We make brewing equipment for coffee bars and sell it through dealers. Baristas lose most of their time to pour-over, so we want a table-mounted robot arm with a gripper that takes a gooseneck kettle and pours.

1. Volume: 3,000 a year. Aim for a factory cost under 6,000 euros, without the control box.
2. Rated reach 500 mm from the base axis. Rated payload 3 kg at the tool face, gripper included.
3. The hand must take any attitude and move at 1 m/s or more at 500 mm. The tool face must also turn one way without end, for stirrers.
4. The spout must return to a taught path within 0.5 mm.
5. The same hand holds our kettle (1.3 kg full, handle of two 6 mm wires, 24 mm between centres) and cups 80 mm across.
6. If power fails, the arm stays up and keeps hold of the kettle. Staff must be able to free a joint by hand.
7. It works beside staff without a fence, so it must feel forces at the tool in every direction.
8. Steam and splashes: IP54 for the arm. No cables outside it.
9. Our control box plans the moves and supplies 48 V, 300 W at most, with an RS-485 bus, through one cable.
10. Our tables have four M6 threads on a 110 mm circle. The foot stays within a 150 mm circle, cable plug not counted.
11. Dealers also sell other hands, so the tool face follows ISO 9409-1-50-4-M6.
12. Arm and hand together weigh under 13 kg, so that one person can lift them.
13. A dealer changes a joint's electronics with the arm still bolted down.
14. Our trade is turning, milling and bench assembly. We can pay for no more than six metal casting tools, and each joint must be built and tested on its own bench.

---

**What the stretched arm has to hold**

Any attitude at any point takes six axes. A gantry with a tilting head would also pour, but its frame would stand between staff and cups. So I choose a jointed arm: base, shoulder, elbow and three wrist axes. The links are 243.55 and 213.2 mm, and the tool face lies 92.1 mm beyond wrist 2.

The arm is loaded most when level, with the tool pointing roughly outward. The hand takes about 1.2 kg of the rated 3 kg, which leaves 1.8 kg at the kettle's handle, 158 mm beyond the tool face. With link masses estimated:

- Shoulder: 9.81 × (1.8 × 0.71 + 1.2 × 0.63 + 6.8 × 0.27) = 38 Nm.
- Elbow: 9.81 × (1.8 × 0.46 + 1.2 × 0.38 + 3.4 × 0.2) = 19 Nm.
- Wrist 1: 0.67 kg m along the tool and 0.35 kg m across it make up to 7.4 Nm. Tilting the wrist to reach that adds 0.8 Nm at shoulder and elbow.

**Three joints, used six times**

Six different joints would need six housings and more casting tools than I may have. One size throughout would hang needless mass on the wrist. I settle on three modules: large for base and shoulder (Ø91 barrel), medium for the elbow (Ø75) and small for the wrists (Ø64). Each is a T with its output at one end, a cap at the other and a side port for the next link, so it can be built and run on a bench.

The gear must have almost no play. Five arc minutes, as in a good planetary gear, would move the handle 1 mm at 0.7 m. I therefore buy strain wave sets. With 200 and 202 teeth and the output at the circular spline, the ratio is 101. At 180°/s the large motors turn at 3,030 rpm; the wrists, at 360°/s, need 6,060.

| | Motor × ratio × efficiency | Rated / peak | Load |
|---|---|---|---|
| Large | 0.55 × 101 × 0.8 = 44 Nm | 44 / 54 Nm | 39 Nm |
| Medium | 0.36 × 101 × 0.7 = 25 Nm | 25 / 28 Nm | 20 Nm |
| Small | 0.12 × 101 × 0.8 = 9.7 Nm | 8.9 / 11 Nm | 7.4 Nm |

A large module at the elbow would be the simple answer, but its gear, bearing and motor weigh 805 g against 537 g, out at the end of the upper arm. I keep the large gear's teeth and give it a Ø70 brim and a matching crossed roller bearing. That leaves no room for rollers between the two screw circles, so they run behind the inner ring's tapped flange. The gear maker has to supply this variant.

Each output rides on a crossed roller bearing, which takes tilt and thrust in one row. A hollow motor shaft leaves the middle free for a wire tube. Every joint reads two absolute magnetic rings, one on the motor shaft and one on the tube, by chips on the two faces of one board. The air gap is only 0.3 mm, and the tolerances between ring and reader could use up most of it, so each ring gets a shim chosen at assembly.

**Holding a kettle of hot water without power**

A spring-applied disc brake would need a coil strong enough to lift its whole clamping force. I separate the two jobs. A light spring-steel star is clamped on the motor shaft by a wave washer of 112 N. When power fails, a small spring lifts a hardened catch between the star's arms. Once the motor has taken the load off the catch, the solenoid only has to beat that small spring, and a finger on its tail frees the joint once the cap is off.

The star slips rather than stopping the rotor dead. With friction of 0.2 on two faces at 15.4 mm radius, it slips at 0.2 × 2 × 112 × 0.0154 = 0.69 Nm, or 70 Nm at the joint. The elbow is set to 38 Nm and the wrists to 14 Nm, each some 1.8 times its load. The price is some sag: three arms let the shoulder turn up to 120° / 101 = 1.2° before contact, which is 15 mm at the handle, and elbow, wrist and any slip add to it.

**Housings, links and seams**

At 3,000 arms, die casting pays for the housings: A380 with 3.5 mm walls, 1° of draft and 0.6 mm of stock where bores and faces are machined. There are four housing tools, because wrist 2 has a longer port. The elbow corner is a curved hollow that no straight core can leave, so it is cast in A356 round a lost core. That makes five dies, and the core box is the sixth tool. The arm tubes are turned from 6061. At 39 Nm the upper one, Ø67 with an 8 mm wall, sees about 2 MPa, so it could be lighter.

Links plug together by spigots and radial screws. The large seam has ten M4; at the brake's 70 Nm each carries 70 / 0.0405 / 10 = 173 N. One screw in each seam stands 10° off its pitch, so a link goes on only one way. A slit PTFE ring under a stretched rubber band covers each seam, and foam gaskets seal the moulded PC-ABS caps.

The foot is turned and milled. The bolts on 110 mm stand under its flare, so each has a V-shaped pocket.

**Wires through the middle**

300 W at 48 V is 6.3 A. It passes a 7 A fuse in the foot, then red and black wires with 8 A blades from board to board, beside a twisted bus pair. Single blades are small enough to thread through the wire tubes ready-made; a common power plug is not. Five joints let the wires twist within their travel. Wrist 3 has a slip ring, because stirring must not wind anything up.

**One hand for wire and cup**

Two hands and a changer would cost money and time. Instead, each finger has notches for the handle's wires near its root and half a rubber-lined ring of Ø80 further out. One pinion between two racks moves both jaws alike, 25 mm each. The gear motor's 3.7 Nm on a 7.2 mm radius gives 257 N at each rack. Friction of 0.15 in the 40 mm guides leaves 257 / (1 + 0.3 × 50 / 40) ≈ 187 N at the handle and about 140 N at the ring. A brake on the motor keeps the grip without power.

Behind the tool face, a four-spoked body in 7075 carries strain gauges for all six force components. Motor current alone would tell less, since gear friction hides small forces.

**Building and opening it**

Each joint is built in its housing: stator, rear flange, shaft, front flange, gear and output. Then come brake and motor ring, board and output ring from the cap end. Tested joints are joined from the foot upward while the leads are threaded, and each seam gets its rings at once. Tool flange, caps and gripper follow. For service, three screws release a cap; the cable bridge, the output ring and the board come off upward.

**Check against the brief**

1. Cost: not costed; quotes for gears, motors and bearings must settle it before release. Shared modules, six casting tools and one hand serve it.
2. Reach: met. Stretched level, the tool face stands √(549² + 131²) = 564 mm from the base axis. Payload: met for holding, where gear friction helps. Lifting is to be tested at the shoulder: at the 0.7 assumed for the elbow's efficiency, it would have 39 Nm for a load of 39. Gear life and heat are to be tested too.
3. Endless turning: met. Attitude: met only in a narrow ring well inside the reach. At 500 mm the hand can't point back at the base. The elbow's travel is to end at 128° for the sake of hands (see 7), which keeps wrist 1's axis 202 mm from the shoulder's, so close to the base the hand can't point straight outward. At shoulder height, every attitude is left at best from 320 to 370 mm from the base axis. Longer links would help, but load the shoulder more: how far out, and how near, do you need every attitude? Speed: 3.14 rad/s × 0.5 m = 1.57 m/s. Under load to be tested, since the motor induces 0.13 × 317 = 41 V of the 48 V there.
4. Path within 0.5 mm: to be tested.
5. Kettle and cup: both fit. The grip is to be tested: an upright full kettle hangs 89 mm beside the fingers, a twist of 1.3 × 9.81 × 0.089 = 1.1 Nm. A cup held at full current puts an estimated 180 MPa on the finger bracket's root. 6061-T6 yields at 276, but for endless gripping 90 / 97 + 90 / 310 = 1.2 is above 1 (Goodman). The root must be thickened, or cups held on half the current.
6. Power failure: the slip torques exceed the loads while friction stays above 0.11, so each joint's slip is to be measured on its bench. The gripper's brake keeps the jaws shut. Shoulder, elbow and wrist 1 can sag by 15 + 7 + 8 = 30 mm at the handle: is that little enough for you? Sag, the held grip and repeated catches at speed are to be tested. Freeing by hand: not met, since the cap's three screws take a tool, and time that a pinned hand hasn't got. Each cap needs a recessed, sealed push button over the solenoid's tail, which the IP54 test must include. The large star slips at 0.7 Nm, so it rests on the catch with at most 0.7 / 0.033 = 21 N. Friction of 0.2, there and on 2.3 times that load in the catch's guide, makes 0.2 × 3.3 × 21 = 14 N to press, and under that the 2 mm tail would sink into plain rubber. A hard pin, held in a sealed skin, is to be worked out. Beside it goes a mark to hold the arm up first: a freed shoulder or elbow drops under its load until the button is let go and the catch holds again.
7. Contact sensing: to be tested. The tool flange's O-ring lies beside the spokes and takes a little of the force. The sensor can't feel a hand between the folding links, which would meet at about 160°, so the elbow's board must end its travel at 128°. No metal stops it there, and a freed elbow can fold further. At 128° wrist 1's axis is 213.2 × sin 52° = 168 mm from the upper arm's; less 33.5 mm for the tube and 33 mm for the wrist, 101 mm are left, and ISO 13854 asks 100 mm for a hand. That holds only beside the wrist's barrel: the edge of wrist 2's cap stands up to 55 mm from wrist 1's axis and, turned inward, leaves 168 − 33.5 − 55 = 79.5 mm. Wrist 3 turned inward reaches 85 mm further than the barrel and would leave only 16 mm, which no fixed angle cures: the control box must end either fold while 100 mm are left, and that is to be tested. The jaws' 187 N is above the 140 N that ISO/TS 15066 allows on fingers, so they must close on half the current, 1.1 A, which gives 257 / 2 = 129 N at the racks and less at the fingers. The full current follows once the motor's Hall sensors show 4 mm or less between the jaws, where no finger fits. The force on a finger is to be measured.
8. IP54: to be tested for the arm. The gripper's jaw slots are open, so it needs wiping and fresh grease. Arm cables inside: met; only a short lead to the gripper shows at the tool.
9. Supply: met only because the control box plans the moves. Base and shoulder at peak torque and full speed would alone want 2 × 54 × 3.14 / 0.8 = 424 W.
10. Table: met, with four 6.6 mm holes on 110 mm, and 135 of the 150 mm over the inlet.
11. Tool face: met, with four M6 on 50 mm, a Ø31.5 recess and a Ø6 pin hole.
12. Mass: met, about 10.4 + 1.2 = 11.6 kg of the 13.
13. Electronics: the board comes off in place, and the output ring's shim is then chosen again. But only the board's solenoid limits the catch's lift: without it the catch's head can rise past the star, whose tips then overlap the thinner shank by only 0.5 mm, and the joint may let go. The catch guide needs a stop of its own; until then the arm must be propped first. The motor ring is bonded over its shim, so its gap to a new reader can only be checked; that is to be tested. The brake hub is bonded, so a worn star is a workshop job.
14. Tools and bench: met, with all six tools used.

**Hands caught by links and jaws**

The elbow's end at 128° and the jaws' weak closing are to guard hands. With wrist 3 or wrist 2's cap turned inward, only the control box's plan can. The model that follows doesn't have the buttons that free a pinned hand. Nor does it have those two guards yet: its elbow turns to 160°, and its jaws close on full current. All these and the tests under 6 and 7 hold up its release, because the arm works within reach of staff.

design.py (build123d, millimetres) builds the pieces and their assembly, and ends with product, the parts list, where each made piece names the folder of its shop programs. Its other words: bodies: what moves as one, the first standing still; joins: how the copies of a body hold; joints: a tree, each at 0 in the pose drawn; stops: copies that meet at the end of a range; couples: gears, screws, belts and cables; springs: their two ends; cables: drawn only; order: each copy with the way it comes from, and how far; show: about six seconds of the product at work; stands: false if it is held, hung or bolted down; mounted: what a wall, door or bench holds; yearly: how many are made in a year; spec: the ratings, loads, sizes and flows of such a product; drives: what moves each axis; tools: tool points with their payload. Part 1 of 3:

FILE: design.py
"""Six-axis collaborative arm (500 mm, 3 kg) with a parallel gripper, pouring from a kettle."""

from collections import defaultdict
from dataclasses import dataclass
from math import acos, cos, degrees, pi, radians, sin, sqrt, tan

from build123d import *


# Axes
SHOULDER_HEIGHT = 151.85
SHOULDER_OFFSET = 120
UPPER_ARM = 243.55
ELBOW_OFFSET = 93
FOREARM = 213.2
WRIST_1_OFFSET = 131.05 - SHOULDER_OFFSET + ELBOW_OFFSET
WRIST_2_OFFSET = 85.35
TOOL_OFFSET = 92.1
POSE = {"base": 150, "shoulder": 5, "elbow": -46, "wrist 1": -49, "wrist 2": 64, "wrist 3": 12}
LIMIT = {"base": 360, "shoulder": 360, "elbow": 160, "wrist 1": 360, "wrist 2": 360}  # the elbow's links meet beyond 160; wrist 3 is endless
RATIO = 101  # 200 and 202 teeth, flexspline held, output at the circular spline

# Fits, on the radius
SLIP = 0.015
PRESS = 0.015
BEARING_FIT = 0.005
BOND = 0.025
LEAD = 0.4  # lead-in chamfer
BREAK = 0.2  # broken edge
CAST_STOCK = 0.6
GATE_STOCK = 2
DRAFT = 1
PITCH = {2.5: 0.45, 3: 0.5, 4: 0.7, 5: 0.8, 6: 1, 8: 1, 16: 1.5}
CLEARANCE_HOLE = {2.5: 2.9, 3: 3.4, 4: 4.5, 5: 5.5, 6: 6.6}
CAP_HEAD = {2.5: 4.5, 3: 5.5, 4: 7, 5: 8.5, 6: 10}  # ISO 4762
KEY = {2.5: 2, 3: 2.5, 4: 3, 5: 4, 6: 5}
BUTTON_HEAD = {2.5: (4.7, 1.4, 1.5), 3: (5.7, 1.65, 2)}  # ISO 7380: across, high, key
SUNK_HEAD = {3: 5.6, 4: 7.5}  # DIN 965
SUNK_BY = 0.15

# Sizes that all joint modules share
SEAM_GAP = 0.5
RING_SEAT, SLIDE_RING_T, FLAT_RING_T = 1.3, 0.5, 1.8
RING_GRIP = 1  # so much a side the rubber band is moulded smaller than its slide ring
SCARF, SCARF_GAP = 45, 0.4  # slope and width of the slide ring's slit
SEAM_KEY = 10  # one screw of each seam stands so many degrees off its pitch: a link goes on one way only
RING_LAP = 1.6  # both rings reach across the seam
LAP_SEAT = RING_LAP + 0.2
HOUSING_WALL = 3.5
STATOR_SLEEVE = 3.5
SHELF = 6
RIB = 6
WINDOW = (12, 24)  # wire way from side port to barrel
FLANGE_T = 3
PILOT_H = 2
WINDING_H = 3
PRELOAD_GAP = 1.2
WAVES, SPRING_MODULUS = 3, 206000  # wave washers
SNAP_T, SNAP_W, SNAP_DEPTH, SNAP_LAND, END_FLOAT = 1, 1.75, 0.4, 1.2, 0.1  # snap ring under the locating bearing
SPLINE_PILOT = 2
SPLINE_NOSE, BEARING_FLANGE, BEARING_GAP = 48, (59, 6), 0.5  # the elbow's slim gear: pilot of its spline, flange of its bearing's inner ring
OUTPUT_COUNTERBORE, OUTPUT_SINK, SEAM_TAP = 6.5, 2.5, 6  # counterbores and radial threads of the elbow's output flange
SEAL_SINK, SEAL_WALL, TUBE_SEAT_L, TUBE_FLAT = 0.5, 2.5, 5, 0.4
POST_ANGLES = (180, 60, 300)
BOARD_ANGLES = tuple(angle - 20 for angle in POST_ANGLES)  # the board has pillars of its own
DOWEL_ANGLE, DOWEL_D, DOWEL_L = 95, 3, 8
BRAKE_ANGLE = 120
MOTOR_LEAD_ANGLE = 240
NOTCH = 7
PILLAR_AF, PILLAR_NOTCH = 4.5, 6.2
PILLAR_STUD = 7
BRIDGE_PILLARS = (25, 12)  # under and over the cable bridge
BOARD_PILLAR, BOARD_PILLAR_D, PILLAR_SPIGOT, PILLAR_THREAD = 22, 5, 3, 5.5
BOARD_PILOT, BOARD_PILOT_H = 3.5, 1.3
BOARD_T, BOARD_HOLE, PIN_HOLE = 1.6, 2.7, 1.7
SOLENOID_D, SOLENOID_H, SOLENOID_POLE, PLUNGER_D, PLUNGER_L, PUSH_ROD, ROD_HOLE = 12, 13, 4, 5, 6, 2, 3
SOLENOID_OHMS = 96
CATCH_D, CATCH_H, CATCH_SHANK, CATCH_L, CATCH_LIFT, CATCH_CLEAR = 7, 2.3, 4, 8, 2, 0.6
GUIDE_AF, GUIDE_H, GUIDE_FLOOR, GUIDE_THREAD, GUIDE_PITCH, GUIDE_VENT = 8, 12.7, 1, 5, 0.5, 1.5
CATCH_SPRING = {"wire": 0.25, "outer": 3.6, "active_coils": 5, "free_length": 8.5, "fitted_length": 4}
STAR_T, STAR_RING, STAR_NECK, STAR_NOSE, STAR_FACET = 1, 2.3, 1.5, 0.8, 30
BRAKE_SPRING_H, SHIM_T, HUB_PITCH, BRAKE_NUT_H = 1.2, 1, 1, 3
TUBE_PITCH, ENCODER_NUT_H = 0.5, 2
THIN_NUT = {9: 11, 10: 13, 12: 14, 18: 22, 20: 24, 28: 32}  # across flats
SHIM = {28: 40, 20: 28, 18: 25, 16: 22}  # DIN 988
ENCODER_T, TUBE_END = 2.3, 4.5
READER_H, AIR_GAP, ENCODER_SHIM = 0.9, 0.3, 0.3  # each ring's shim is chosen at assembly to give this air gap
ENCODER_GAP = READER_H + AIR_GAP
POLE_PAIRS, TRACK_PITCH = 32, 3.6  # master track of each encoder ring, and how far inside it the nonius track lies
CORD, CORD_SQUEEZED = 1.5, 1.2  # O-rings
SEAL_WASHER = (5, 0.5)
BRIDGE_T, BRIDGE_W, BRIDGE_RISE, BRIDGE_EYE, BRIDGE_HOLE, BRIDGE_FOOT = 1.5, 7, 6.5, 14, 8.2, 5.5
CAP_WALL, CAP_EDGE, CAP_DOME, CAP_BEAD, CAP_WELL = 2, 5, 400, 5, 5.6
LIP, LIP_LAND, LIP_H = 1, 1, 2.5  # the housing's rim swells to the size of the cap's bead
SKIRT, TONGUE_H, TONGUE_PLAY = 1.2, 1.5, 0.15  # the bead's skirt stands on that lip, round a tongue
GASKET_T, GASKET_GAP, GASKET_W = 2, 1.35, 3


@dataclass(frozen=True)
class Module:
    """One size of joint. Z is its axis, with the output below and the cap above; the side port lies on +X at z = 0."""

    name: str
    r: float  # barrel
    seam: float  # end face of the port that the output carries
    port: float  # end face of the side port
    band: float  # length of the ring seat
    blend: float
    rim: tuple  # height and slope of the cap's joint face
    crown: tuple  # height and slope of the cap's top
    cap_taper: float
    cap_pillar: int
    seam_screws: tuple  # count, thread, length
    gear_r: float
    gear_screws: tuple  # count, thread, length, circle
    output_screws: tuple  # the same, then the place of the first screw in pitches, unless that is a half
    pitch_r: float
    spline_r: float
    stack: tuple  # output flange above the seam, circular spline, output bearing, flexspline brim
    motor: tuple  # stator diameter, stack length, rotor diameter
    bearing: tuple  # number, bore, outside, width, inner ring
    seal: tuple  # bore, outside, width
    output_seal: tuple
    shaft_bore: float
    tube: tuple  # outside, bore
    tube_bearing: tuple
    preload: tuple  # wave washer: strip, squeeze
    friction: tuple
    star: tuple  # arms, their width at the ring, radius at their root
    encoder: tuple  # reader, pole width, bore and outside of the magnetic ring
    torque: tuple  # lasting and peak, N m
    speed: int
    amperes: float  # of the motor, at its peak
    plug: str  # series of the motor plug

    port_r = property(lambda m: m.r - 0.5)
    seat_r = property(lambda m: m.r - RING_SEAT)
    mouth_r = property(lambda m: max(m.gear_r, m.r - 3))
    spigot_r = property(lambda m: m.mouth_r - 2)
    spigot_in = property(lambda m: m.spigot_r - m.seam_screws[1] - 2)
    spigot_l = property(lambda m: m.band + 0.5)
    slim = property(lambda m: m.gear_r - m.spline_r <= 5)  # no room for the rollers between the two screw circles
    diaphragm_r = property(lambda m: m.spline_r if m.slim else m.spline_r + 1.5)
    stator_r = property(lambda m: m.motor[0] / 2)
    shaft_r = property(lambda m: m.bearing[1] / 2)
    bearing_r = property(lambda m: m.bearing[2] / 2)
    tube_seat = property(lambda m: m.tube_bearing[1] / 2)
    boss_r = property(lambda m: m.output_seal[1] / 2 + SEAL_WALL)
    collar_r = property(lambda m: m.shaft_r + 4.5)
    encoder_r = property(lambda m: m.encoder[3] / 2)
    reader_r = property(lambda m: POLE_PAIRS * m.encoder[1] / pi - TRACK_PITCH / 2)
    preload_spring = property(lambda m: (m.bearing_r - 2, m.bearing_r - 0.15, PRELOAD_GAP, *m.preload))
    brake_spring = property(lambda m: (m.shaft_r + 2, m.collar_r, BRAKE_SPRING_H, *m.friction))
    motor_shim = property(lambda m: (m.encoder[2], SHIM[m.encoder[2]]))
    output_shim = property(lambda m: (m.tube_bearing[1], m.tube_bearing[4] - 0.1))
    hub_d = property(lambda m: m.bearing[1] + 3)
    skirt_in = property(lambda m: m.r + LIP - SKIRT)
    post_r = property(lambda m: m.r - 8)
    brake_r = property(lambda m: m.r - 10.5)
    wire_r = property(lambda m: m.r - 6.3)
    socket_r = property(lambda m: max(m.r - 15.5, m.encoder_r + 3.7))
    board_r = property(lambda m: m.r - 4.7)
    z_mouth = property(lambda m: m.seam + SEAM_GAP)
    z_spline = property(lambda m: m.seam + m.stack[0])
    z_floor = property(lambda m: m.z_spline - SEAL_SINK - m.output_seal[2])
    z_boss = property(lambda m: m.z_floor - TUBE_SEAT_L)
    z_bearing = property(lambda m: m.z_spline + m.stack[1])
    z_brim = property(lambda m: m.z_bearing + m.stack[2])
    z_outer_ring = property(lambda m: m.z_bearing + BEARING_FLANGE[1] + BEARING_GAP if m.slim else m.z_bearing)
    z_output_screws = property(lambda m: m.seam - m.spigot_l + OUTPUT_SINK if m.slim else m.seam - 1)
    z_front = property(lambda m: m.z_brim + m.stack[3])
    z_shelf = property(lambda m: m.z_front + FLANGE_T)
    z_preload = property(lambda m: m.z_shelf - m.bearing[3] - PRELOAD_GAP)
    z_seal = property(lambda m: m.z_preload - SEAL_SINK - m.seal[2])
    z_iron = property(lambda m: m.z_shelf + 1 + WINDING_H)
    z_step = property(lambda m: m.z_iron + m.motor[1])
    z_pilot = property(lambda m: m.z_step + WINDING_H + 1)
    z_rear = property(lambda m: m.z_pilot + PILOT_H)
    z_deck = property(lambda m: m.z_rear + FLANGE_T)
    z_locating = property(lambda m: m.z_pilot + SNAP_LAND + SNAP_T + END_FLOAT)
    z_lip = property(lambda m: m.z_locating + m.bearing[3])
    z_catch = property(lambda m: m.z_deck + GUIDE_FLOOR + CATCH_SPRING["fitted_length"])
    z_rod = property(lambda m: m.z_catch + CATCH_L + CATCH_H)
    z_star = property(lambda m: m.z_rod + CATCH_CLEAR)
    z_shim = property(lambda m: m.z_star - BRAKE_SPRING_H - SHIM_T)
    z_board = property(lambda m: m.z_deck + BOARD_PILLAR)
    z_top = property(lambda m: m.z_board + BOARD_T)
    z_motor_ring = property(lambda m: m.z_board - ENCODER_GAP - ENCODER_T)
    z_ring_seat = property(lambda m: m.z_motor_ring - ENCODER_SHIM)
    z_hub_top = property(lambda m: m.z_ring_seat + ENCODER_T)
    z_steady = property(lambda m: m.z_hub_top - m.tube_bearing[3])
    z_shaft = property(lambda m: (m.z_floor + 0.6, m.z_steady - 1))
    z_output_ring = property(lambda m: m.z_top + ENCODER_GAP)
    z_bridge = property(lambda m: m.z_deck + BRIDGE_PILLARS[0])
    z_eye = property(lambda m: m.z_bridge + BRIDGE_RISE)
    output_thread = property(lambda m: BEARING_FLANGE[1] if m.slim else 8.5)
    hub_thread = property(lambda m: (m.z_lip, m.z_shim + SHIM_T))
    tube_thread = property(lambda m: (m.z_output_ring + ENCODER_T - 1.5 * TUBE_PITCH, m.z_output_ring + TUBE_END))


LARGE = Module(
    "Large", r=45.5, seam=-59.5, port=60.5, band=8.5, blend=5, rim=(32, 24), crown=(53.5, 9), cap_taper=2,
    cap_pillar=50, seam_screws=(10, 4, 10), gear_r=40, gear_screws=(12, 3, 25, 74), output_screws=(16, 3, 20, 54),
    pitch_r=21.6, spline_r=30, stack=(4, 7, 14.5, 2.5), motor=(60, 16, 36), bearing=(6805, 25, 37, 7, 28.8),
    seal=(25, 32, 4), output_seal=(24, 32, 4), shaft_bore=19, tube=(14, 9), tube_bearing=(6701, 12, 18, 4, 13.8),
    preload=(0.4, 1.3), friction=(0.7, 0.5), star=(3, 4, 7.5), encoder=("iC-MU150", 1.5, 20, 34),
    torque=(44, 54), speed=180, amperes=6.1, plug="VH")
# The elbow's gear is of the same size as the large one, with a slim brim and bearing that fit its narrower barrel
MEDIUM = Module(
    "Medium", r=37.5, seam=-47.5, port=49.5, band=6.5, blend=4, rim=(26, 19), crown=(54, 3), cap_taper=2.5,
    cap_pillar=40, seam_screws=(8, 3, 8), gear_r=35, gear_screws=(12, 2.5, 20, 65), output_screws=(8, 3, 16, 54, 0),
    pitch_r=21.6, spline_r=30, stack=(0, 7, 14.5, 2.5), motor=(50, 15, 30), bearing=(6803, 17, 26, 5, 19.9),
    seal=(17, 23, 3), output_seal=(16, 22, 3), shaft_bore=13, tube=(12, 7), tube_bearing=(6700, 10, 15, 4, 11.4),
    preload=(0.3, 0.7), friction=(0.5, 0.4), star=(4, 4.2, 6), encoder=("iC-MU150", 1.5, 20, 34),
    torque=(25, 28), speed=180, amperes=3, plug="XH")
SMALL = Module(
    "Small", r=32, seam=-43.5, port=41.85, band=6.5, blend=3, rim=(28.5, 10), crown=(47, 5), cap_taper=5,
    cap_pillar=40, seam_screws=(6, 3, 8), gear_r=29, gear_screws=(6, 2.5, 20, 52), output_screws=(6, 2.5, 16, 36),
    pitch_r=14.5, spline_r=21, stack=(3.5, 5, 10, 2), motor=(38, 8, 23), bearing=(6802, 15, 24, 5, 17.9),
    seal=(15, 21, 3), output_seal=(14, 20, 3), shaft_bore=11, tube=(10, 7), tube_bearing=(679, 9, 14, 4.5, 10.4),
    preload=(0.25, 0.7), friction=(0.3, 0.55), star=(2, 4.8, 10), encoder=("iC-MU", 1.28, 16, 29),
    torque=(8.9, 11), speed=360, amperes=2.3, plug="XH")
LONG_PORT = WRIST_1_OFFSET + SMALL.seam  # wrist 2

# Foot
FOOT_R, FOOT_SKIRT, FOOT_NECK = 64, 15, 73
FOOT_H = SHOULDER_HEIGHT + LARGE.seam
FOOT_CIRCLE, FOOT_PIN, FOOT_TURN = 110, 5, -45
POCKET_FLOOR, POCKET_ROOT, POCKET_ANGLE = 16, 6.5, 67
PLATE_SEAL, PLATE_R, PLATE_RECESS, PLATE_T, PLATE_CIRCLE = 82, 50.5, 5.5, 3, 92
INLET_Z, INLET_FACE, INLET_SPOT = 35, 53, 22
FILTER_R, FILTER_POSTS, LOW_PILLAR, LOW_STUD = 26, 22, 6, 3

# Tubes and elbow corner
UPPER_TUBE = {"r": 33.5, "length": UPPER_ARM - LARGE.port - MEDIUM.port, "flares": (20, 8), "wall": 8, "twist": 0}
FOREARM_START = 48
FOREARM_TUBE = {"r": 26.5, "length": FOREARM - FOREARM_START - SMALL.port, "flares": (11, 11), "wall": 4.5, "twist": 180}
TUBE_LAND = 3.5
CORNER_START = ELBOW_OFFSET + MEDIUM.seam

# Tool end: z = 0 is the tool face, ISO 9409-1-50-4-M6
TOOL_R, TOOL_CIRCLE, TOOL_RECESS, TOOL_RECESS_DEPTH, TOOL_PIN, TOOL_PIN_ANGLE = 31.5, 50, 31.5, 6.5, 6, 45
TOOL_SEAM = -TOOL_OFFSET - SMALL.seam
TOOL_FLOOR, TOOL_ROOM = -15, 27
SPOKE_Z, SPOKE_T, SPOKE_W, SENSOR_HUB, SENSOR_RIM, SENSOR_CIRCLE = -40, 4, 8, 13, 25, 18
SENSOR_SEAL, SENSOR_SEAL_Z, SENSOR_SEAT = 56, -38.2, -10.7
SENSOR_BORE, SENSOR_SLOT, SENSOR_LUG = 8, (3, 6), 3
GAUGE, FACE_GAUGE_R, FLANK_GAUGE_R = (3.5, 3, 0.3), 15.6, 17.2
SOCKET_Z, SOCKET_FACE = -21, 30.5
TOOL_BOARD, TOOL_POSTS = (14.8, 26.3), 22.5

# Gripper, measured from the tool face; the jaws travel along X
GRIPPER_R, COUPLING_H, COUPLING_RECESS = 37.5, 16, (35.5, 1.5)
WAIST_R, WAIST = 26, (37, 56, 79, 94)
HEAD_R, HEAD_W, HEAD_Z, HEAD_TOP, HEAD_EDGE = 38, 60, 103, 121, 4
BODY_CIRCLE, BODY_ANGLES, BODY_SEAT, BODY_POCKET = 63, (30, 150, 210, 330), 35.5, 15
HEAD_SCREWS, HEAD_SEAT, HEAD_PINS = (32, 48), 118, 24
SIDE_HOLES, SIDE_HOLE_Z = 18, 96.5
BODY_ROOM, MOTOR_ROOM, DECK_Z, MOTOR_PILOT, MOTOR_CIRCLE = 24, 19, 97, 14, 22
GEARMOTOR_D, GEARHEAD_L, FLAT_MOTOR_L, MOTOR_BRAKE, MOTOR_SHAFT, MOTOR_FLAT = 32, 35, 18, (26, 15), 6, 2.5
LEAD_HOLE, LEAD_Z = 8, 29
GRIPPER_BOARD_R, GRIPPER_POSTS = 22, 17
GEAR_MODULE, PINION_TEETH, PRESSURE_ANGLE, BACKLASH, FACE_W = 0.8, 18, 20, 0.06, 8
PINION_R = GEAR_MODULE * PINION_TEETH / 2
RACK_ENDS, RACK_BACK, RACK_H, GUIDE_PLAY, GUIDE_REACH = (-31.5, 8.5), 17, 10, 0.05, 36.4
JAW_POST, JAW_POST_AT, JAW_SCREWS = (20, 6), (-2, 11.5), 13
JAW_STROKE, JAW_GAP = 25, 1.25
JAW_RESERVE = 1  # each jaw meets the handle so far before its stop
JAW_RANGE = (-JAW_RESERVE, JAW_STROKE - JAW_RESERVE)
BRACKET_Z, BRACKET_REACH, BRACKET_BACK, BRACKET_SINK = 121.5, 29, 20, 1
FINGER_Z, FINGER_T, FINGER_W, FINGER_SCREWS, FINGER_BLEND = 129, 10, 22, (6.5, 16.5), 15
RING_Z, RING_OUT, RING_IN, RING_TIP = 220, 52, 41.5, 45
PAD_T, PAD_W = 1.5, 8
HANDLE_WIRE, HANDLE_NOTCH, HANDLE_Z, HANDLE_SPAN = 6, 7, 158, 24

# Wiring
WIRE, THIN_WIRE, GRIPPER_LEAD, BEND = 1.4, 0.9, 2.6, 3.2  # BEND: radius in diameters
PLUGS = {"VH": (3.96, 3.9, 8.5, 16.5, 10), "XH": (2.5, 4.9, 5.75, 9.8, 3), "ZH": (1.5, 3, 3.5, 5.6, 1), "SH": (1, 3, 3, 6.3, 1),
         "blade": (5, 2.4, 4.3, 13, 8)}  # JST series and single 2.8 mm blades: pitch, ends, depth, mated height, amperes
BUNDLE_R, BUNDLE_ANGLES = 1.2, (30, 150, 270)  # the three wires in a wire tube
SLIP_RING_STUD = 6

# Kettle: z = 0 is its rim, the handle lies on +Y
KETTLE_H, KETTLE_TOP, KETTLE_BOTTOM, KETTLE_WALL, KETTLE_BEAD = 149, 30.5, 55.5, 0.6, 2
KETTLE_AT, KETTLE_TILT = (-57.5, -74.5), -57
SPOUT = [(-49, -129), (-84, -121), (-84, -3), (-116, 5)]
SPOUT_D, SPOUT_BEAK, SPOUT_WELD = 10, 50, 5

BOTTOM = (Align.CENTER, Align.CENTER, Align.MIN)
TOP = (Align.CENTER, Align.CENTER, Align.MAX)


# ---------------------------------------------------------------- features

def outline(corners, plane=Plane.XZ):
    """A closed sketch through corners (u, v), (u, v, chamfer) or (u, v, 0, radius); on XZ it is a half section."""
    with BuildSketch(plane) as sketch:
        with BuildLine():
            Polyline([c[:2] for c in corners], close=True)
        make_face()
        for u, v, *size in corners:
            if size:
                corner = sketch.vertices().sort_by_distance((u, v))[0]
                chamfer(corner, size[0]) if size[0] else fillet(corner, size[1])
    return sketch.sketch


def band(inside, outside, low, high):
    """Half section of a plain ring."""
    return outline([(inside, low), (outside, low), (outside, high), (inside, high)])


def lean(length, angle=DRAFT):
    return length * tan(radians(angle))


def around(radius, angles, z=0):
    return [Rot(0, 0, a) * Pos(radius, 0, z) for a in angles]


def spaced(count, start=0.5):
    return [(k + start) * 360 / count for k in range(count)]


def from_below(places):
    return [p * Rot(180, 0, 0) for p in places]


def screw_circle(screws, z):
    return from_below(around(screws[3] / 2, spaced(screws[0], *screws[4:]), z))


def seam_places(m, radius):
    """Radial screws of a seam, in a frame on the port's end face whose Z points into the port."""
    first, *others = spaced(m.seam_screws[0])
    return [p * Rot(0, 90, 0) for p in around(radius, [first + SEAM_KEY, *others], m.spigot_l / 2 - 0.3)]


def port_frame(x):
    return Plane((x, 0, 0), x_dir=(0, 0, 1), z_dir=(-1, 0, 0)).location


def output_frame(z):
    return Pos(0, 0, z) * Rot(180, 0, 0)


def slanted(height, slope):
    return Plane(Pos(0, 0, height) * Rot(0, -slope, 0))


def tapped_hole(d, depth):
    """A blind tapped hole down from z = 0, drilled three pitches deeper."""
    core, end = (d - PITCH[d]) / 2, depth + 3 * PITCH[d]
    with BuildPart() as hole:
        revolve(outline([(0, 0), (d / 2, 0), (d / 2, -depth), (core, -depth), (core, -end), (0, -end - 0.6 * core)]))
    return hole.part


def reamed_hole(d, depth):
    """A blind H7 hole down from z = 0, over its pilot hole."""
    with BuildPart() as hole:
        Cylinder(d / 2, depth, align=TOP)
        Cylinder(d / 2 - 0.1, depth + 0.6, align=TOP)
    return hole.part


def sunk_hole(m):
    d = m.seam_screws[1]
    mouth, bore, depth = SUNK_HEAD[d] / 2 + SUNK_BY, d / 2 + 0.1, m.seat_r - m.spigot_r + 1
    with BuildPart() as hole:
        revolve(outline([(0, 0.05), (mouth + 0.05, 0.05), (bore, bore - mouth), (bore, -depth), (0, -depth)]))
    return hole.part


def port_cut(m):
    """What is machined off a port: end face, ring seat, bore and countersunk holes."""
    depth = m.spigot_l + 0.5
    with BuildPart() as cut:
        revolve(outline([(0, -2), (m.r, -2), (m.r, m.band), (m.seat_r, m.band), (m.seat_r, 0),
                         (m.spigot_r, 0, LEAD), (m.spigot_r, depth), (0, depth)]))
        with Locations(seam_places(m, m.seat_r)):
            add(sunk_hole(m))
    return cut.part


def bent_path(corners, radius):
    with BuildLine() as path:
        FilletPolyline(corners, radius=radius)
    return path.wire()


# ---------------------------------------------------------------- housings and caps

def rim_loft(m, *sections):
    """A solid through circles about Z (radius, rise over the rim), each on the slope of the cap's joint face."""
    height, slope = m.rim
    with BuildPart() as solid:
        for r, rise in sections:
            with BuildSketch(slanted(height + rise, slope)):
                Ellipse(r / cos(radians(slope)), r, rotation=180)
        loft(ruled=True)
    return solid.part


def rim_tongue(m):
    """Tapered, so that it leads the cap on."""
    foot = m.skirt_in - TONGUE_PLAY
    return rim_loft(m, (foot, 0), (foot - 0.3, TONGUE_H))


def housing_skin(m, port):
    """The outside of a housing as cast."""
    with BuildPart() as skin:
        with Locations((0, 0, m.z_mouth - GATE_STOCK)):
            Cylinder(m.r, 4 * m.r, align=BOTTOM, rotation=(0, 0, 180))
        with BuildSketch(Plane.YZ.rotated((90, 0, 0))):
            Circle(m.port_r)
        extrude(amount=port + CAST_STOCK)
        fillet([e for e in skin.edges() if e.geom_type not in (GeomType.LINE, GeomType.CIRCLE)], m.blend)
        split(bisect_by=slanted(*m.rim), keep=Keep.BOTTOM)
        add(rim_loft(m, (m.r - BREAK, -LIP_H), (m.r + LIP, -LIP_LAND), (m.r + LIP, 0)))
        add(rim_tongue(m))
    return skin.part


def housing_room(m):
    """The cast room under the cap, with four pockets between ribs round the stator sleeve."""
    floor, deck, top = m.z_shelf + SHELF, m.z_rear + CAST_STOCK, 2 * m.r
    wall, sleeve = m.r - HOUSING_WALL, m.stator_r + STATOR_SLEEVE
    with BuildPart() as room:
        revolve(outline([(0, deck), (sleeve - lean(deck - floor, 1.5), deck), (sleeve, floor, 0, 1),
                         (wall - lean(deck - floor), floor, 0, 1), (wall + lean(top - deck), top), (0, top)]))
        foot = RIB / 2 + lean(deck - floor + 1, 2)
        for angle in (*POST_ANGLES, DOWEL_ANGLE):
            rib = outline([(-foot, floor - 1), (foot, floor - 1), (RIB / 2, deck), (-RIB / 2, deck)], Plane.YZ.rotated((0, 0, angle)))
            extrude(rib, m.r, dir=(cos(radians(angle)), sin(radians(angle)), 0), mode=Mode.SUBTRACT)
    return room.part


def port_room(m, port):
    """The cast room in the side port, down to the barrel, and the window for the wires."""
    mouth = Plane.YZ.offset(port + CAST_STOCK)
    with BuildPart() as room:
        with BuildSketch(mouth):
            Circle(m.spigot_r - CAST_STOCK)
        extrude(amount=-port, taper=1.5)
        Cylinder(m.r + 0.5, 4 * m.r, rotation=(0, 0, 180), mode=Mode.SUBTRACT)
        with BuildSketch(mouth):
            with Locations((0, WINDOW[1] / 2 - 6)):
                RectangleRounded(*WINDOW, 4)
        extrude(amount=m.r - HOUSING_WALL - 1.5 - port - CAST_STOCK, taper=2)
    return room.part


def make_housing(m, port):
    relief = [(m.mouth_r, m.z_bearing), (m.gear_r, m.z_bearing, LEAD)] if m.mouth_r > m.gear_r else []
    with BuildPart() as housing:
        add(housing_skin(m, port))
        add(housing_room(m), mode=Mode.SUBTRACT)
        add(port_room(m, port), mode=Mode.SUBTRACT)
        # Ring seat, mouth, gear bore, stator bore, pilot bore and seat of the rear flange
        revolve(outline([(0, m.z_mouth - 3), (m.r + 1, m.z_mouth - 3), (m.r + 1, m.seam + LAP_SEAT), (m.seat_r, m.seam + LAP_SEAT),
                         (m.seat_r, m.z_mouth), (m.mouth_r, m.z_mouth, LEAD), *relief,
                         (m.gear_r, m.z_shelf), (m.stator_r, m.z_shelf, LEAD), (m.stator_r, m.z_step), (m.stator_r - 1, m.z_step),
                         (m.stator_r - 1, m.z_rear), (m.board_r, m.z_rear), (m.board_r, m.z_deck), (0, m.z_deck)]), mode=Mode.SUBTRACT)
        with Locations(port_frame(port)):
            add(port_cut(m), mode=Mode.SUBTRACT)
        with Locations(screw_circle(m.gear_screws, m.z_shelf)):
            add(tapped_hole(m.gear_screws[1], SHELF + 1.5), mode=Mode.SUBTRACT)
        with Locations(around(m.post_r, POST_ANGLES, m.z_rear)):
            add(tapped_hole(2.5, 5.5), mode=Mode.SUBTRACT)
        with Locations(around(m.post_r, [DOWEL_ANGLE], m.z_rear)):
            Cylinder(DOWEL_D / 2, DOWEL_L - FLANGE_T, align=TOP, mode=Mode.SUBTRACT)
    return housing.part


def cap_seats(m):
    """Where the heads of the three cap screws bear."""
    pillars = (sum(BRIDGE_PILLARS) + BRIDGE_T, m.cap_pillar, m.cap_pillar)
    return [around(m.post_r, [a], m.z_deck + h + CAP_WALL)[0] for a, h in zip(POST_ANGLES, pillars)]


def cap_dome(m, inset):
    """The cap's tapered wall and crowned top, inset from its outside and running on below the rim."""
    low = m.rim[0] - lean(m.r, m.rim[1]) - 2
    with BuildPart() as dome:
        with Locations((0, 0, low)):
            Cone(m.r - inset, m.r - inset - lean(70, m.cap_taper), 70, align=BOTTOM)
        with Locations(slanted(*m.crown).offset(-CAP_DOME).location):
            Sphere(CAP_DOME - inset, rotation=(90, 0, 0), mode=Mode.INTERSECT)
        fillet([e for e in dome.edges() if e.geom_type not in (GeomType.LINE, GeomType.CIRCLE)], CAP_EDGE - inset)
    return dome.part


def cap_outside(m):
    with BuildPart() as outside:
        add(rim_loft(m, (m.r + LIP, 0), (m.r + LIP - lean(CAP_BEAD, 1.5), CAP_BEAD)))
        fillet(outside.faces().filter_by(GeomType.PLANE).sort_by(Axis.Z)[-1].edges(), 1.5)
        add(cap_dome(m, 0))
        split(bisect_by=slanted(*m.rim), keep=Keep.TOP)
        for seat in cap_seats(m):  # the screw wells are open to the edge
            with BuildSketch(Plane(seat)):
                with Locations((5, 0)):
                    SlotCenterToCenter(10, CAP_WELL)
            extrude(amount=12, taper=-3, mode=Mode.SUBTRACT)
    return outside.part


def cap_room(m):
    """The room under the cap, less a pad for each pillar; the rebate for tongue and gasket, and the screw holes."""
    with BuildPart() as room:
        add(cap_dome(m, CAP_WALL))
        for seat in cap_seats(m):
            with BuildSketch(Plane(seat).offset(-CAP_WALL)):
                with Locations((4, 0)):
                    SlotCenterToCenter(8, CAP_WELL + 2.6)
            extrude(amount=12, taper=-3, mode=Mode.SUBTRACT)
        add(rim_loft(m, (m.skirt_in, 0), (m.skirt_in - 0.2, TONGUE_H + GASKET_GAP / cos(radians(m.rim[1])))))
        with Locations(cap_seats(m)):
            Cylinder(CLEARANCE_HOLE[2.5] / 2, CAP_WALL + 1, align=TOP)
    return room.part


def make_cap(m):
    with BuildPart() as cap:
        add(cap_outside(m))
        add(cap_room(m), mode=Mode.SUBTRACT)
    return cap.part


def make_cap_gasket(m):
    stretch, r = 1 / cos(radians(m.rim[1])), m.skirt_in - 0.3
    with BuildPart() as gasket:
        with BuildSketch():
            Ellipse(r * stretch, r)
            Ellipse((r - GASKET_W) * stretch, r - GASKET_W, mode=Mode.SUBTRACT)
        extrude(amount=GASKET_T)
    return gasket.part


def make_slide_ring(m):
    """Slit on a slope, it is wrapped round the finished seam; the rubber band holds it shut and covers the slit."""
    with BuildPart() as ring:
        revolve(band(m.seat_r, m.seat_r + SLIDE_RING_T, -RING_LAP, m.band - 0.3))
        with Locations(Pos(m.seat_r, 0) * Rot(SCARF, 0, 0)):
            Box(m.band, SCARF_GAP, 4 * m.band, mode=Mode.SUBTRACT)
    return ring.part


def make_flat_ring(m):
    """Drawn at its free size. On its slide ring it is stretched by 2.3 to 3.3 %, presses with 5 to 10 kPa and stands 1 out of its seat."""
    bore = m.seat_r + SLIDE_RING_T - RING_GRIP
    with BuildPart() as ring:
        revolve(band(bore, bore + FLAT_RING_T, -RING_LAP, m.band))
    return ring.part


# ---------------------------------------------------------------- made pieces inside a joint

def output_flange_section(m):
    end, rim, spigot, seal = m.seam - m.spigot_l, m.z_spline + 1.5, m.spigot_r - SLIP, m.output_seal[1] / 2 - PRESS
    return outline([(m.tube_seat, m.z_boss), (m.spigot_in, m.z_boss), (m.spigot_in, end, LEAD), (spigot, end, LEAD),
                    (spigot, m.seam), (m.mouth_r - 0.5, m.seam), (m.mouth_r - 0.5, rim, LEAD), (m.spline_r, rim, LEAD),
                    (m.spline_r, m.z_spline), (seal, m.z_spline, LEAD), (seal, m.z_floor), (m.tube_seat, m.z_floor, 0.15)])


def make_output_flange(m):
    with BuildPart() as flange:
        revolve(output_flange_section(m))
        revolve(band(m.boss_r, m.spigot_in, m.z_boss, m.z_output_screws), mode=Mode.SUBTRACT)
        with Locations(screw_circle(m.output_screws, m.z_output_screws)):
            Cylinder(CLEARANCE_HOLE[m.output_screws[1]] / 2, 10, align=TOP, mode=Mode.SUBTRACT)
        with Locations(output_frame(m.seam)), Locations(seam_places(m, m.spigot_r)):
            Cylinder(m.seam_screws[1] / 2, m.spigot_r - m.spigot_in + 1, align=TOP, mode=Mode.SUBTRACT)
    return flange.part


def output_disc_section(m):
    end, rim, spigot, seal = m.seam - m.spigot_l, m.z_spline + SPLINE_PILOT, m.spigot_r - SLIP, m.output_seal[1] / 2 - PRESS
    return outline([(m.tube_seat, m.z_boss), (m.boss_r, m.z_boss, LEAD), (m.boss_r, end), (spigot, end, LEAD),
                    (spigot, m.seam), (m.mouth_r - 0.5, m.seam), (m.mouth_r - 0.5, rim, LEAD), (m.spline_r, rim, LEAD),
                    (m.spline_r, m.z_spline), (seal, m.z_spline, LEAD), (seal, m.z_floor), (m.tube_seat, m.z_floor, 0.15)])


def make_output_disc(m):
    """The slim gear's output flange lies within the port that it carries. Its screws stand between the radial ones of the seam."""
    with BuildPart() as flange:
        revolve(output_disc_section(m))
        with Locations(screw_circle(m.output_screws, m.seam - m.spigot_l)):
            CounterBoreHole(CLEARANCE_HOLE[m.output_screws[1]] / 2, OUTPUT_COUNTERBORE / 2, OUTPUT_SINK)
        with Locations(output_frame(m.seam)), Locations(seam_places(m, m.spigot_r)):
            add(tapped_hole(m.seam_screws[1], SEAM_TAP), mode=Mode.SUBTRACT)
    return flange.part


def make_wire_tube(m):
    """Bonded into the output flange; its far end runs in a bearing, and has a flat and a thread for the output encoder and its nut."""
    outside, bore, seat, journal = m.tube[0] / 2, m.tube[1] / 2, m.tube_seat - BOND, m.tube_seat - BEARING_FIT
    high = m.z_output_ring + TUBE_END
    with BuildPart() as tube:
        revolve(outline([(bore, m.z_boss, 0.3), (seat, m.z_boss, 0.3), (seat, m.z_floor), (outside, m.z_floor),
                         (outside, m.z_steady, outside - m.tube_seat - 0.4), (journal, m.z_steady), (journal, high, 0.3), (bore, high, BREAK)]))
        with Locations((m.tube_seat - TUBE_FLAT + 1, 0, m.z_output_ring)):
            Box(2, m.tube[0], TUBE_END, align=BOTTOM, mode=Mode.SUBTRACT)
    return tube.part


def make_front_flange(m):
    hub, rim = min(m.bearing_r + 2, m.pitch_r - 1), m.gear_r - SLIP
    seal, low = m.seal[1] / 2 - PRESS, m.z_seal - 1.5
    with BuildPart() as flange:
        revolve(outline([(m.shaft_r + 1, low), (hub, low, LEAD), (hub, m.z_front), (rim, m.z_front, LEAD),
                         (rim, m.z_shelf, LEAD), (m.bearing_r, m.z_shelf, LEAD), (m.bearing_r, m.z_preload),
                         (seal, m.z_preload, 0.3), (seal, m.z_seal), (m.shaft_r + 1, m.z_seal)]))
        with Locations(screw_circle(m.gear_screws, m.z_front)):
            Hole(CLEARANCE_HOLE[m.gear_screws[1]] / 2)
    return flange.part


def wire_notches(m):
    """Angle and inner radius of the rear flange's notches, for the harness and for the motor leads."""
    return (0, m.wire_r - 4), (MOTOR_LEAD_ANGLE, m.stator_r - 4.7)


def rear_flange_section(m):
    pilot, rim, top = m.stator_r - 1 - SLIP, m.board_r - 0.3, m.z_lip + 1.5
    return outline([(m.bearing_r, m.z_pilot, LEAD), (pilot, m.z_pilot, LEAD), (pilot, m.z_rear), (rim, m.z_rear, LEAD), (rim, m.z_deck, LEAD),
                    (m.bearing_r + 2, m.z_deck), (m.bearing_r + 2, top, LEAD), (m.bearing_r - 1.5, top),
                    (m.bearing_r - 1.5, m.z_lip), (m.bearing_r, m.z_lip)])


def snap_groove(m):
    """Root radius and both flanks."""
    return m.bearing_r + SNAP_DEPTH, m.z_pilot + SNAP_LAND, m.z_locating


def dowel_slot(m):
    """A dowel in the housing clocks the flange, so that the brake's blow can't turn the board's readers."""
    with BuildSketch(Plane.XY.offset(m.z_deck)) as slot:
        with Locations(around(m.post_r + DOWEL_D - 0.3, [DOWEL_ANGLE])):
            SlotCenterToCenter(2 * DOWEL_D, DOWEL_D + 0.02)
    return slot.sketch


def make_rear_flange(m):
    """Its lip and a snap ring locate the rear bearing both ways, against the thrust of the wave generator."""
    with BuildPart() as flange:
        revolve(rear_flange_section(m))
        revolve(band(0, *snap_groove(m)), mode=Mode.SUBTRACT)
        with Locations(around(m.post_r, POST_ANGLES, m.z_deck)):
            Hole(CLEARANCE_HOLE[2.5] / 2)
        with Locations(around(m.brake_r, [BRAKE_ANGLE], m.z_deck)):
            Hole(GUIDE_THREAD / 2)
        with Locations(around(m.post_r, BOARD_ANGLES, m.z_deck)):
            Hole(PILLAR_SPIGOT / 2)
        extrude(dowel_slot(m), -FLANGE_T, mode=Mode.SUBTRACT)
        with BuildSketch(Plane.XY.offset(m.z_deck)):
            with Locations([around(inner + 15, [angle])[0] for angle, inner in wire_notches(m)]):
                SlotOverall(30, NOTCH)
        extrude(amount=-FLANGE_T - PILOT_H, mode=Mode.SUBTRACT)
    return flange.part


def board_pillar_section():
    spigot, body, pilot = PILLAR_SPIGOT / 2 + PRESS, BOARD_PILLAR_D / 2, BOARD_PILOT / 2 - SLIP
    low, high = BREAK - FLANGE_T, BOARD_PILLAR + BOARD_PILOT_H
    return outline([(0, low), (spigot, low, 0.3), (spigot, 0), (body, 0), (body, BOARD_PILLAR), (pilot, BOARD_PILLAR), (pilot, high, 0.3), (0, high)])


def make_board_pillar():
    """Pressed into the rear flange; its pilot locates the board."""
    with BuildPart() as pillar:
        revolve(board_pillar_section())
        with Locations((0, 0, BOARD_PILLAR + BOARD_PILOT_H)):
            add(tapped_hole(2.5, PILLAR_THREAD), mode=Mode.SUBTRACT)
    return pillar.part


def shaft_seats(m):
    """Radii of the ground seats: wave generator and output seal, bearings, magnet ring, brake hub."""
    return m.shaft_r - 0.5 + PRESS, m.shaft_r + BEARING_FIT, m.shaft_r + 1.25, m.shaft_r - 0.5 - BOND


def make_motor_shaft(m, stock=0):
    bore, (end, journal, middle, tail) = m.shaft_bore / 2, (r + stock for r in shaft_seats(m))
    (low, high), hub = m.z_shaft, m.z_lip - 0.3
    with BuildPart() as shaft:
        revolve(outline([(bore, low), (end, low, 0.3), (end, m.z_bearing), (journal, m.z_bearing), (journal, m.z_shelf), (middle, m.z_shelf, BREAK),
                         (middle, m.z_step), (middle + 1, m.z_step), (middle + 1, m.z_step + 2), (middle, m.z_step + 2), (middle, m.z_locating, BREAK),
                         (journal, m.z_locating), (journal, hub, BREAK), (tail, hub), (tail, high, 0.3), (bore, high)]))
    return shaft.part


def brake_hub_section(m):
    bore, steady, high, collar = m.shaft_r - 0.5, m.tube_bearing[2] / 2, m.z_hub_top, m.z_star + STAR_T
    seat, ring, step = m.hub_d / 2, m.encoder[2] / 2 - BOND, m.z_steady - 0.5
    return outline([(bore, m.z_lip, 0.3), (seat, m.z_lip, 0.3), (seat, collar), (m.collar_r, collar, BREAK), (m.collar_r, m.z_ring_seat),
                    (ring, m.z_ring_seat), (ring, high, 0.3), (steady, high, 0.3), *[(steady, step), (bore, step)] * (steady < bore)])


def make_brake_hub(m):
    """Star, wave spring and shim lie between its collar and two locked nuts."""
    with BuildPart() as hub:
        revolve(brake_hub_section(m))
    return hub.part


def make_brake_star(m):
    """A narrow ring and tapered arms bend together: caught at full speed, the three sizes reach 1170, 890 and 1360 MPa on a rigid catch,
    and the smallest 1050 with the catch's own give. The strip is of temper C1700, which yields at 1400."""
    arms, root, blend = m.star
    bore, tip = m.hub_d / 2 + 0.25, m.brake_r - 1.5
    ring, neck = bore + STAR_RING, tip - STAR_NOSE
    flank = [(bore, root / 2 + (root - STAR_NECK) / 2 * STAR_RING / (neck - ring)), (neck, STAR_NECK / 2), (tip, STAR_NECK / 2 - lean(STAR_NOSE, STAR_FACET))]
    with BuildPart() as star:
        with BuildSketch() as sketch:
            Circle(ring)
            with PolarLocations(0, arms, 180 / arms):
                Polygon(*((x, -y) for x, y in flank), *flank[::-1], align=None)
            fillet([v for v in sketch.vertices() if abs(v.center().length - ring) < 0.01 and abs(v.Y) > 0.1], blend)
            Circle(bore, mode=Mode.SUBTRACT)
        extrude(amount=STAR_T)
    return star.part


def make_brake_catch(stock=0):
    shank, top = CATCH_SHANK / 2 - SLIP + stock, CATCH_L + CATCH_H
    with BuildPart() as catch:
        revolve(outline([(0, 0), (shank, 0, BREAK), (shank, CATCH_L, 0, 0.5), (CATCH_D / 2, CATCH_L), (CATCH_D / 2, top, LEAD), (0, top)]))
    return catch.part


GUIDE_RELIEF = (GUIDE_THREAD / 2 - 0.4, -1.1, 0)

def catch_guide_section(outside):
    stud, end, bore, vent = GUIDE_THREAD / 2, 0.1 - FLANGE_T, CATCH_SHANK / 2, GUIDE_VENT / 2
    return outline([(vent, end), (stud, end, 0.3), (stud, 0), (outside, 0), (outside, GUIDE_H), (bore, GUIDE_H, 0.3), (bore, GUIDE_FLOOR), (vent, GUIDE_FLOOR)])


def make_catch_guide():
    """Screwed into the rear flange, it takes the star's blow on the catch: even from full speed that pulls 1.4 kN on a thread that bears 3.5."""
    root, low, high = GUIDE_RELIEF
    with BuildPart() as guide:
        with BuildSketch():
            RegularPolygon(GUIDE_AF / 2, 6, major_radius=False)
        extrude(amount=GUIDE_H, both=True)
        revolve(catch_guide_section(GUIDE_AF), mode=Mode.INTERSECT)
        revolve(band(root, GUIDE_AF, low, high), mode=Mode.SUBTRACT)
    return guide.part


def make_catch_spring():
    r = CATCH_SPRING["outer"] / 2
    with BuildPart() as spring:
        revolve(band(r - CATCH_SPRING["wire"], r, 0, CATCH_SPRING["fitted_length"]))
    return spring.part


def make_cable_bridge(m):
    """A cranked strip from one pillar to an eye over the wire tube."""
    t, riser = BRIDGE_T, BRIDGE_FOOT - m.post_r
    with BuildPart() as bridge:
        side = outline([(-m.r, 0), (riser + t, 0, 0, 2 * t), (riser + t, BRIDGE_RISE, 0, t), (m.r, BRIDGE_RISE), (m.r, BRIDGE_RISE + t),
                        (riser, BRIDGE_RISE + t, 0, 2 * t), (riser, t, 0, t), (-m.r, t)])
        extrude(side, BRIDGE_EYE, both=True)
        with BuildSketch():
            with Locations((-m.post_r / 2, 0)):
                SlotCenterToCenter(m.post_r, BRIDGE_W)
            Circle(BRIDGE_EYE / 2)
            Circle(BRIDGE_HOLE / 2, mode=Mode.SUBTRACT)
            with Locations((-m.post_r, 0)):
                Circle(CLEARANCE_HOLE[2.5] / 2, mode=Mode.SUBTRACT)
        extrude(amount=BRIDGE_RISE + t, mode=Mode.INTERSECT)
    return bridge.part


# ---------------------------------------------------------------- bought pieces inside a joint

def raceway(m, play):
    """The line between the two rings of the crossed roller bearing, round its row of rollers."""
    r, middle = (m.output_screws[3] / 2 - 1 if m.slim else m.spline_r + 1) + play, (m.z_outer_ring + m.z_brim) / 2
    return [(r, m.z_outer_ring), (r, middle - 1.5), (r + 1.5, middle), (r, middle + 1.5), (r, m.z_brim)]


def make_output_bearing_outer(m):
    with BuildPart() as ring:
        revolve(outline([*raceway(m, 0.02), (m.gear_r - SLIP, m.z_brim, LEAD), (m.gear_r - SLIP, m.z_outer_ring)]))
        with Locations(screw_circle(m.gear_screws, m.z_outer_ring)):
            Hole(CLEARANCE_HOLE[m.gear_screws[1]] / 2)
    return ring.part


def make_output_bearing_inner(m):
    """Its ground recess centres the circular spline."""
    recess, rim = m.spline_r - SLIP + BEARING_FIT, m.z_bearing - SPLINE_PILOT
    with BuildPart() as ring:
        revolve(outline([*raceway(m, 0)[1:], (m.pitch_r + 0.7, m.z_brim), (m.pitch_r + 0.7, m.z_bearing),
                         (recess, m.z_bearing), (recess, rim, 0.3), (m.spline_r + 1, rim)]))
        with Locations(screw_circle(m.output_screws, m.z_bearing)):
            Hole(m.output_screws[1] / 2, m.output_thread)
    return ring.part


def make_flanged_bearing_inner(m):
    """The slim gear's rollers run behind this ring's tapped flange, and the heads of the fixed screws stand beside it."""
    bore, rim, back = m.pitch_r + 0.7, BEARING_FLANGE[0] / 2, m.z_bearing + BEARING_FLANGE[1]
    recess, floor, track = SPLINE_NOSE / 2, m.z_bearing + SPLINE_PILOT + BEARING_GAP, raceway(m, 0)
    with BuildPart() as ring:
        revolve(outline([(track[0][0], back), *track[1:], (bore, m.z_brim), (bore, floor), (recess, floor), (recess, m.z_bearing, 0.3),
                         (rim, m.z_bearing), (rim, back)]))
        with Locations(screw_circle(m.output_screws, m.z_bearing)):
            Hole(m.output_screws[1] / 2, m.output_thread)
    return ring.part


def make_flexspline(m):
    r, mouth, brim = m.pitch_r, m.z_spline + 0.5, m.diaphragm_r
    with BuildPart() as hat:
        revolve(outline([(r - 0.5, mouth), (r, mouth), (r, m.z_front - 1), (brim, m.z_front - 1), (brim, m.z_brim), (m.gear_r - SLIP, m.z_brim),
                         (m.gear_r - SLIP, m.z_front), (brim, m.z_front), (brim, m.z_front - 0.5), (r - 0.5, m.z_front - 0.5)]))
        with Locations(screw_circle(m.gear_screws, m.z_brim)):
            Hole(CLEARANCE_HOLE[m.gear_screws[1]] / 2)
    return hat.part


def make_circular_spline(m):
    with BuildPart() as spline:
        revolve(outline([(m.pitch_r + 0.05, m.z_spline), (m.spline_r - SLIP, m.z_spline, LEAD), (m.spline_r - SLIP, m.z_bearing, 0.3),
                         (m.pitch_r + 0.05, m.z_bearing)]))
        if m.slim:
            bore, nose, top = m.pitch_r + 0.7, SPLINE_NOSE / 2 - BEARING_FIT, m.z_bearing + SPLINE_PILOT
            revolve(outline([(bore, m.z_bearing), (nose, m.z_bearing), (nose, top, 0.3), (bore, top)]))
        with Locations(screw_circle(m.output_screws, m.z_spline)):
            Hole(CLEARANCE_HOLE[m.output_screws[1]] / 2)
    return spline.part


def make_wave_generator(m):
    with BuildPart() as cam:
        revolve(outline([(m.shaft_r - 0.5, m.z_spline + 0.5), (m.pitch_r - 0.55, m.z_spline + 0.5, LEAD),
                         (m.pitch_r - 0.55, m.z_bearing, LEAD), (m.shaft_r - 0.5, m.z_bearing, BREAK)]))
    return cam.part


def make_stator(m):
    bore = m.motor[2] / 2 + 0.5
    with BuildPart() as stator:
        revolve(band(bore, m.stator_r - BOND, m.z_iron, m.z_step))
        with Locations(around(bore, spaced(18), m.z_iron)):
            Box(2, 1, m.motor[1], align=BOTTOM, mode=Mode.SUBTRACT)
        low, high = m.z_iron - WINDING_H, m.z_step + WINDING_H
        revolve(outline([(bore + 1.2, low, 0, 1), (m.stator_r - 1.5, low, 0, 1), (m.stator_r - 1.5, high, 0, 1), (bore + 1.2, high, 0, 1)]))
    return stator.part


def make_rotor(m):
    with BuildPart() as rotor:
        bore = m.shaft_r + 1.25 + BOND
        revolve(outline([(bore, m.z_iron), (m.motor[2] / 2, m.z_iron), (m.motor[2] / 2, m.z_step), (bore, m.z_step, 0.3)]))
        with Locations(around(m.motor[2] / 2, spaced(16), m.z_iron)):
            Box(2.5, 0.8, m.motor[1], align=BOTTOM, mode=Mode.SUBTRACT)
    return rotor.part


def plain_ring(inside, outside, width, edge=0.3):
    with BuildPart() as ring:
        revolve(outline([(inside, 0, edge), (outside, 0, edge), (outside, width, edge), (inside, width, edge)]))
    return ring.part


def ball_track(bearing, play):
    """The line between the two rings of a ball bearing, round its row of balls."""
    number, bore, outside, width, shoulder = bearing
    r, ball = shoulder / 2 + play, min(1.5, (outside - bore) / 5)
    return [(r, 0), (r, width / 2 - 1), (r + ball, width / 2, 0, 0.6), (r, width / 2 + 1), (r, width)]


def make_bearing_inner(bearing):
    with BuildPart() as ring:
        revolve(outline([*ball_track(bearing, 0), (bearing[1] / 2, bearing[3], 0.3), (bearing[1] / 2, 0, 0.3)]))
    return ring.part


def make_bearing_outer(bearing):
    with BuildPart() as ring:
        revolve(outline([*ball_track(bearing, 0.02), (bearing[2] / 2, bearing[3], 0.3), (bearing[2] / 2, 0, 0.3)]))
    return ring.part


def make_snap_ring(m):
    root = snap_groove(m)[0]
    with BuildPart() as ring:
        revolve(band(root - SNAP_W, root, 0, SNAP_T), revolution_arc=340)
    return ring.part


def make_motor_encoder(m):
    return plain_ring(m.encoder[2] / 2, m.encoder_r, ENCODER_T)


def make_output_encoder(m):
    """A ring with a D bore. A nut clamps its collar on the tube bearing's inner ring, over the shim that sets the air gap."""
    bore, collar, low = m.tube_seat + SLIP, m.output_shim[1] / 2, m.z_hub_top + ENCODER_SHIM - m.z_output_ring
    with BuildPart() as ring:
        revolve(outline([(bore, low, BREAK), (collar, low), (collar + 0.3, low + 0.5), (collar + 0.3, 0), (m.encoder_r, 0, 0.3),
                         (m.encoder_r, ENCODER_T, 0.3), (bore, ENCODER_T)]))
        with Locations((bore - TUBE_FLAT + 1, 0, ENCODER_T)):
            Box(2, m.tube[0], ENCODER_T - 0.3, align=TOP)
    return ring.part


def make_encoder_shim(bore, outside):
    with BuildPart() as shim:
        revolve(band(bore / 2 + SLIP, outside / 2, 0, ENCODER_SHIM))
    return shim.part


def make_brake_shim(m):
    return plain_ring(m.hub_d / 2 + 0.05, SHIM[m.hub_d] / 2, SHIM_T, 0.1)


def make_brake_nut(m):
    return make_nut(m.hub_d, THIN_NUT[m.hub_d], BRAKE_NUT_H)


def make_encoder_nut(m):
    return make_nut(m.tube_bearing[1], THIN_NUT[m.tube_bearing[1]], ENCODER_NUT_H)


def make_shaft_seal(bore, across, width):
    r, outside = bore / 2, across / 2
    with BuildPart() as seal:
        revolve(outline([(r, 0.5), (r + 0.8, 0.5), (r + 1.5, width - 1), (outside - 1, width - 1), (outside - 1, 0), (outside, 0, 0.3),
                         (outside, width), (r + 0.8, width), (r, 1)]))
    return seal.part


def make_wave_spring(inside, outside, height, strip):
    """A waved washer at its fitted height, bearing 0.1 into each face."""
    swing = (height - strip) / 2 + 0.1
    with BuildPart(mode=Mode.PRIVATE) as wave:
        for phase in range(0, 361, 30):
            with BuildSketch(Plane.XZ.rotated((0, 0, phase / WAVES))):
                with Locations(((inside + outside) / 2, height / 2 + swing * sin(radians(phase)))):
                    Rectangle(outside - inside, strip)
        loft()
    with BuildPart() as spring:
        with PolarLocations(0, WAVES):
            add(wave.part)
    return spring.part


def make_solenoid():
    rod, bore, top = PUSH_ROD / 2 + 0.03, PLUNGER_D / 2 + 0.03, SOLENOID_POLE + PLUNGER_L + CATCH_LIFT
    with BuildPart() as coil:
        revolve(outline([(rod, 0), (SOLENOID_D / 2, 0), (SOLENOID_D / 2, SOLENOID_H, LEAD), (rod, SOLENOID_H),
                         (rod, top), (bore, top), (bore, SOLENOID_POLE), (rod, SOLENOID_POLE)]))
    return coil.part


def make_solenoid_plunger():
    """Its rod reaches down through the board to the catch; a finger on its tail frees the joint."""
    rod, core, back = PUSH_ROD / 2, PLUNGER_D / 2, SOLENOID_POLE + PLUNGER_L
    tip, tail = SMALL.z_rod - SMALL.z_top, SOLENOID_H + 1
    with BuildPart() as plunger:
        revolve(outline([(0, tip), (rod, tip, BREAK), (rod, SOLENOID_POLE), (core, SOLENOID_POLE), (core, back), (rod, back), (rod, tail, 0.3), (0, tail)]))
    return plunger.part


def make_wire_grommet():
    neck = BRIDGE_HOLE / 2
    with BuildPart() as grommet:
        revolve(outline([(0, -0.8), (5.5, -0.8), (5.5, 0), (neck, 0), (neck, BRIDGE_T), (5.5, BRIDGE_T), (5.5, BRIDGE_T + 1), (0, BRIDGE_T + 1)]))
        with Locations(around(BUNDLE_R, BUNDLE_ANGLES)):
            Hole(WIRE / 2)
    return grommet.part


def make_slip_ring_stator():
    with BuildPart() as capsule:
        revolve(outline([(0, SLIP_RING_STUD), (4, SLIP_RING_STUD), (4, 0), (5.5, 0), (5.5, -1), (3, -1), (3, -18), (2.02, -18), (2.02, -4), (0, -4)]))
    return capsule.part


def make_slip_ring_rotor():
    collar = SMALL.tube[1] / 2 - 1
    with BuildPart() as rotor:
        revolve(outline([(0, -4.05), (2, -4.05), (2, -18.2), (collar, -18.2), (collar, -24, LEAD), (0, -24)]))
    return rotor.part


def make_slip_ring_sleeve():
    """Turns the slip ring with the wire tube by friction, and pulls out with it."""
    bore = SMALL.tube[1] / 2
    return plain_ring(bore - 1.1, bore + 0.1, 5)


# ---------------------------------------------------------------- foot, tubes and corner

INLET = Pos(0, INLET_FACE, INLET_Z) * Rot(-90, 0, 0)
FOOT_BOLTS = around(FOOT_CIRCLE / 2, spaced(4), POCKET_FLOOR)
FOOT_PINS = around(FOOT_CIRCLE / 2, (0, 180))
PLATE_SCREWS = from_below(around(PLATE_CIRCLE / 2, spaced(4, 0), PLATE_RECESS))
FILTER_PILLARS = around(FILTER_POSTS, spaced(4), PLATE_RECESS)


def foot_section():
    m, neck, rebate = LARGE, LARGE.spigot_r, PLATE_SEAL / 2 + CORD + 0.1
    return outline([(PLATE_R, 0, LEAD), (FOOT_R, 0, 0.8), (FOOT_R, FOOT_SKIRT, 0, 25), (m.port_r, FOOT_NECK, 0, 25), (m.port_r, FOOT_H - m.band),
                    (m.seat_r, FOOT_H - m.band), (m.seat_r, FOOT_H), (neck, FOOT_H, LEAD), (neck, PLATE_RECESS + CORD_SQUEEZED),
                    (rebate, PLATE_RECESS + CORD_SQUEEZED), (rebate, PLATE_RECESS), (PLATE_R, PLATE_RECESS)])


def bolt_pocket():
    """A V with a round root, about its bolt."""
    tip = 1 - POCKET_ROOT / sin(radians(POCKET_ANGLE))
    return outline([(tip, 0, 0, POCKET_ROOT), (tip + 16, -lean(16, POCKET_ANGLE)), (tip + 16, lean(16, POCKET_ANGLE))], Plane.XY)


def make_foot():
    with BuildPart() as foot:
        revolve(foot_section())
        for bolt in FOOT_BOLTS:
            extrude(bolt * bolt_pocket(), FOOT_NECK, dir=(0, 0, 1), mode=Mode.SUBTRACT)
        with Locations(FOOT_BOLTS):
            Hole(CLEARANCE_HOLE[6] / 2)
        with Locations(from_below(FOOT_PINS)):
            add(reamed_hole(FOOT_PIN, 8), mode=Mode.SUBTRACT)
        with Locations(PLATE_SCREWS):
            add(tapped_hole(3, 6), mode=Mode.SUBTRACT)
        with Locations(output_frame(FOOT_H)), Locations(seam_places(LARGE, LARGE.seat_r)):
            add(sunk_hole(LARGE), mode=Mode.SUBTRACT)
        with Locations(INLET):
            Cylinder(INLET_SPOT / 2, 15, align=BOTTOM, mode=Mode.SUBTRACT)
            Cylinder(16 / 2, 15, align=TOP, mode=Mode.SUBTRACT)  # M16 x 1.5
    return foot.part
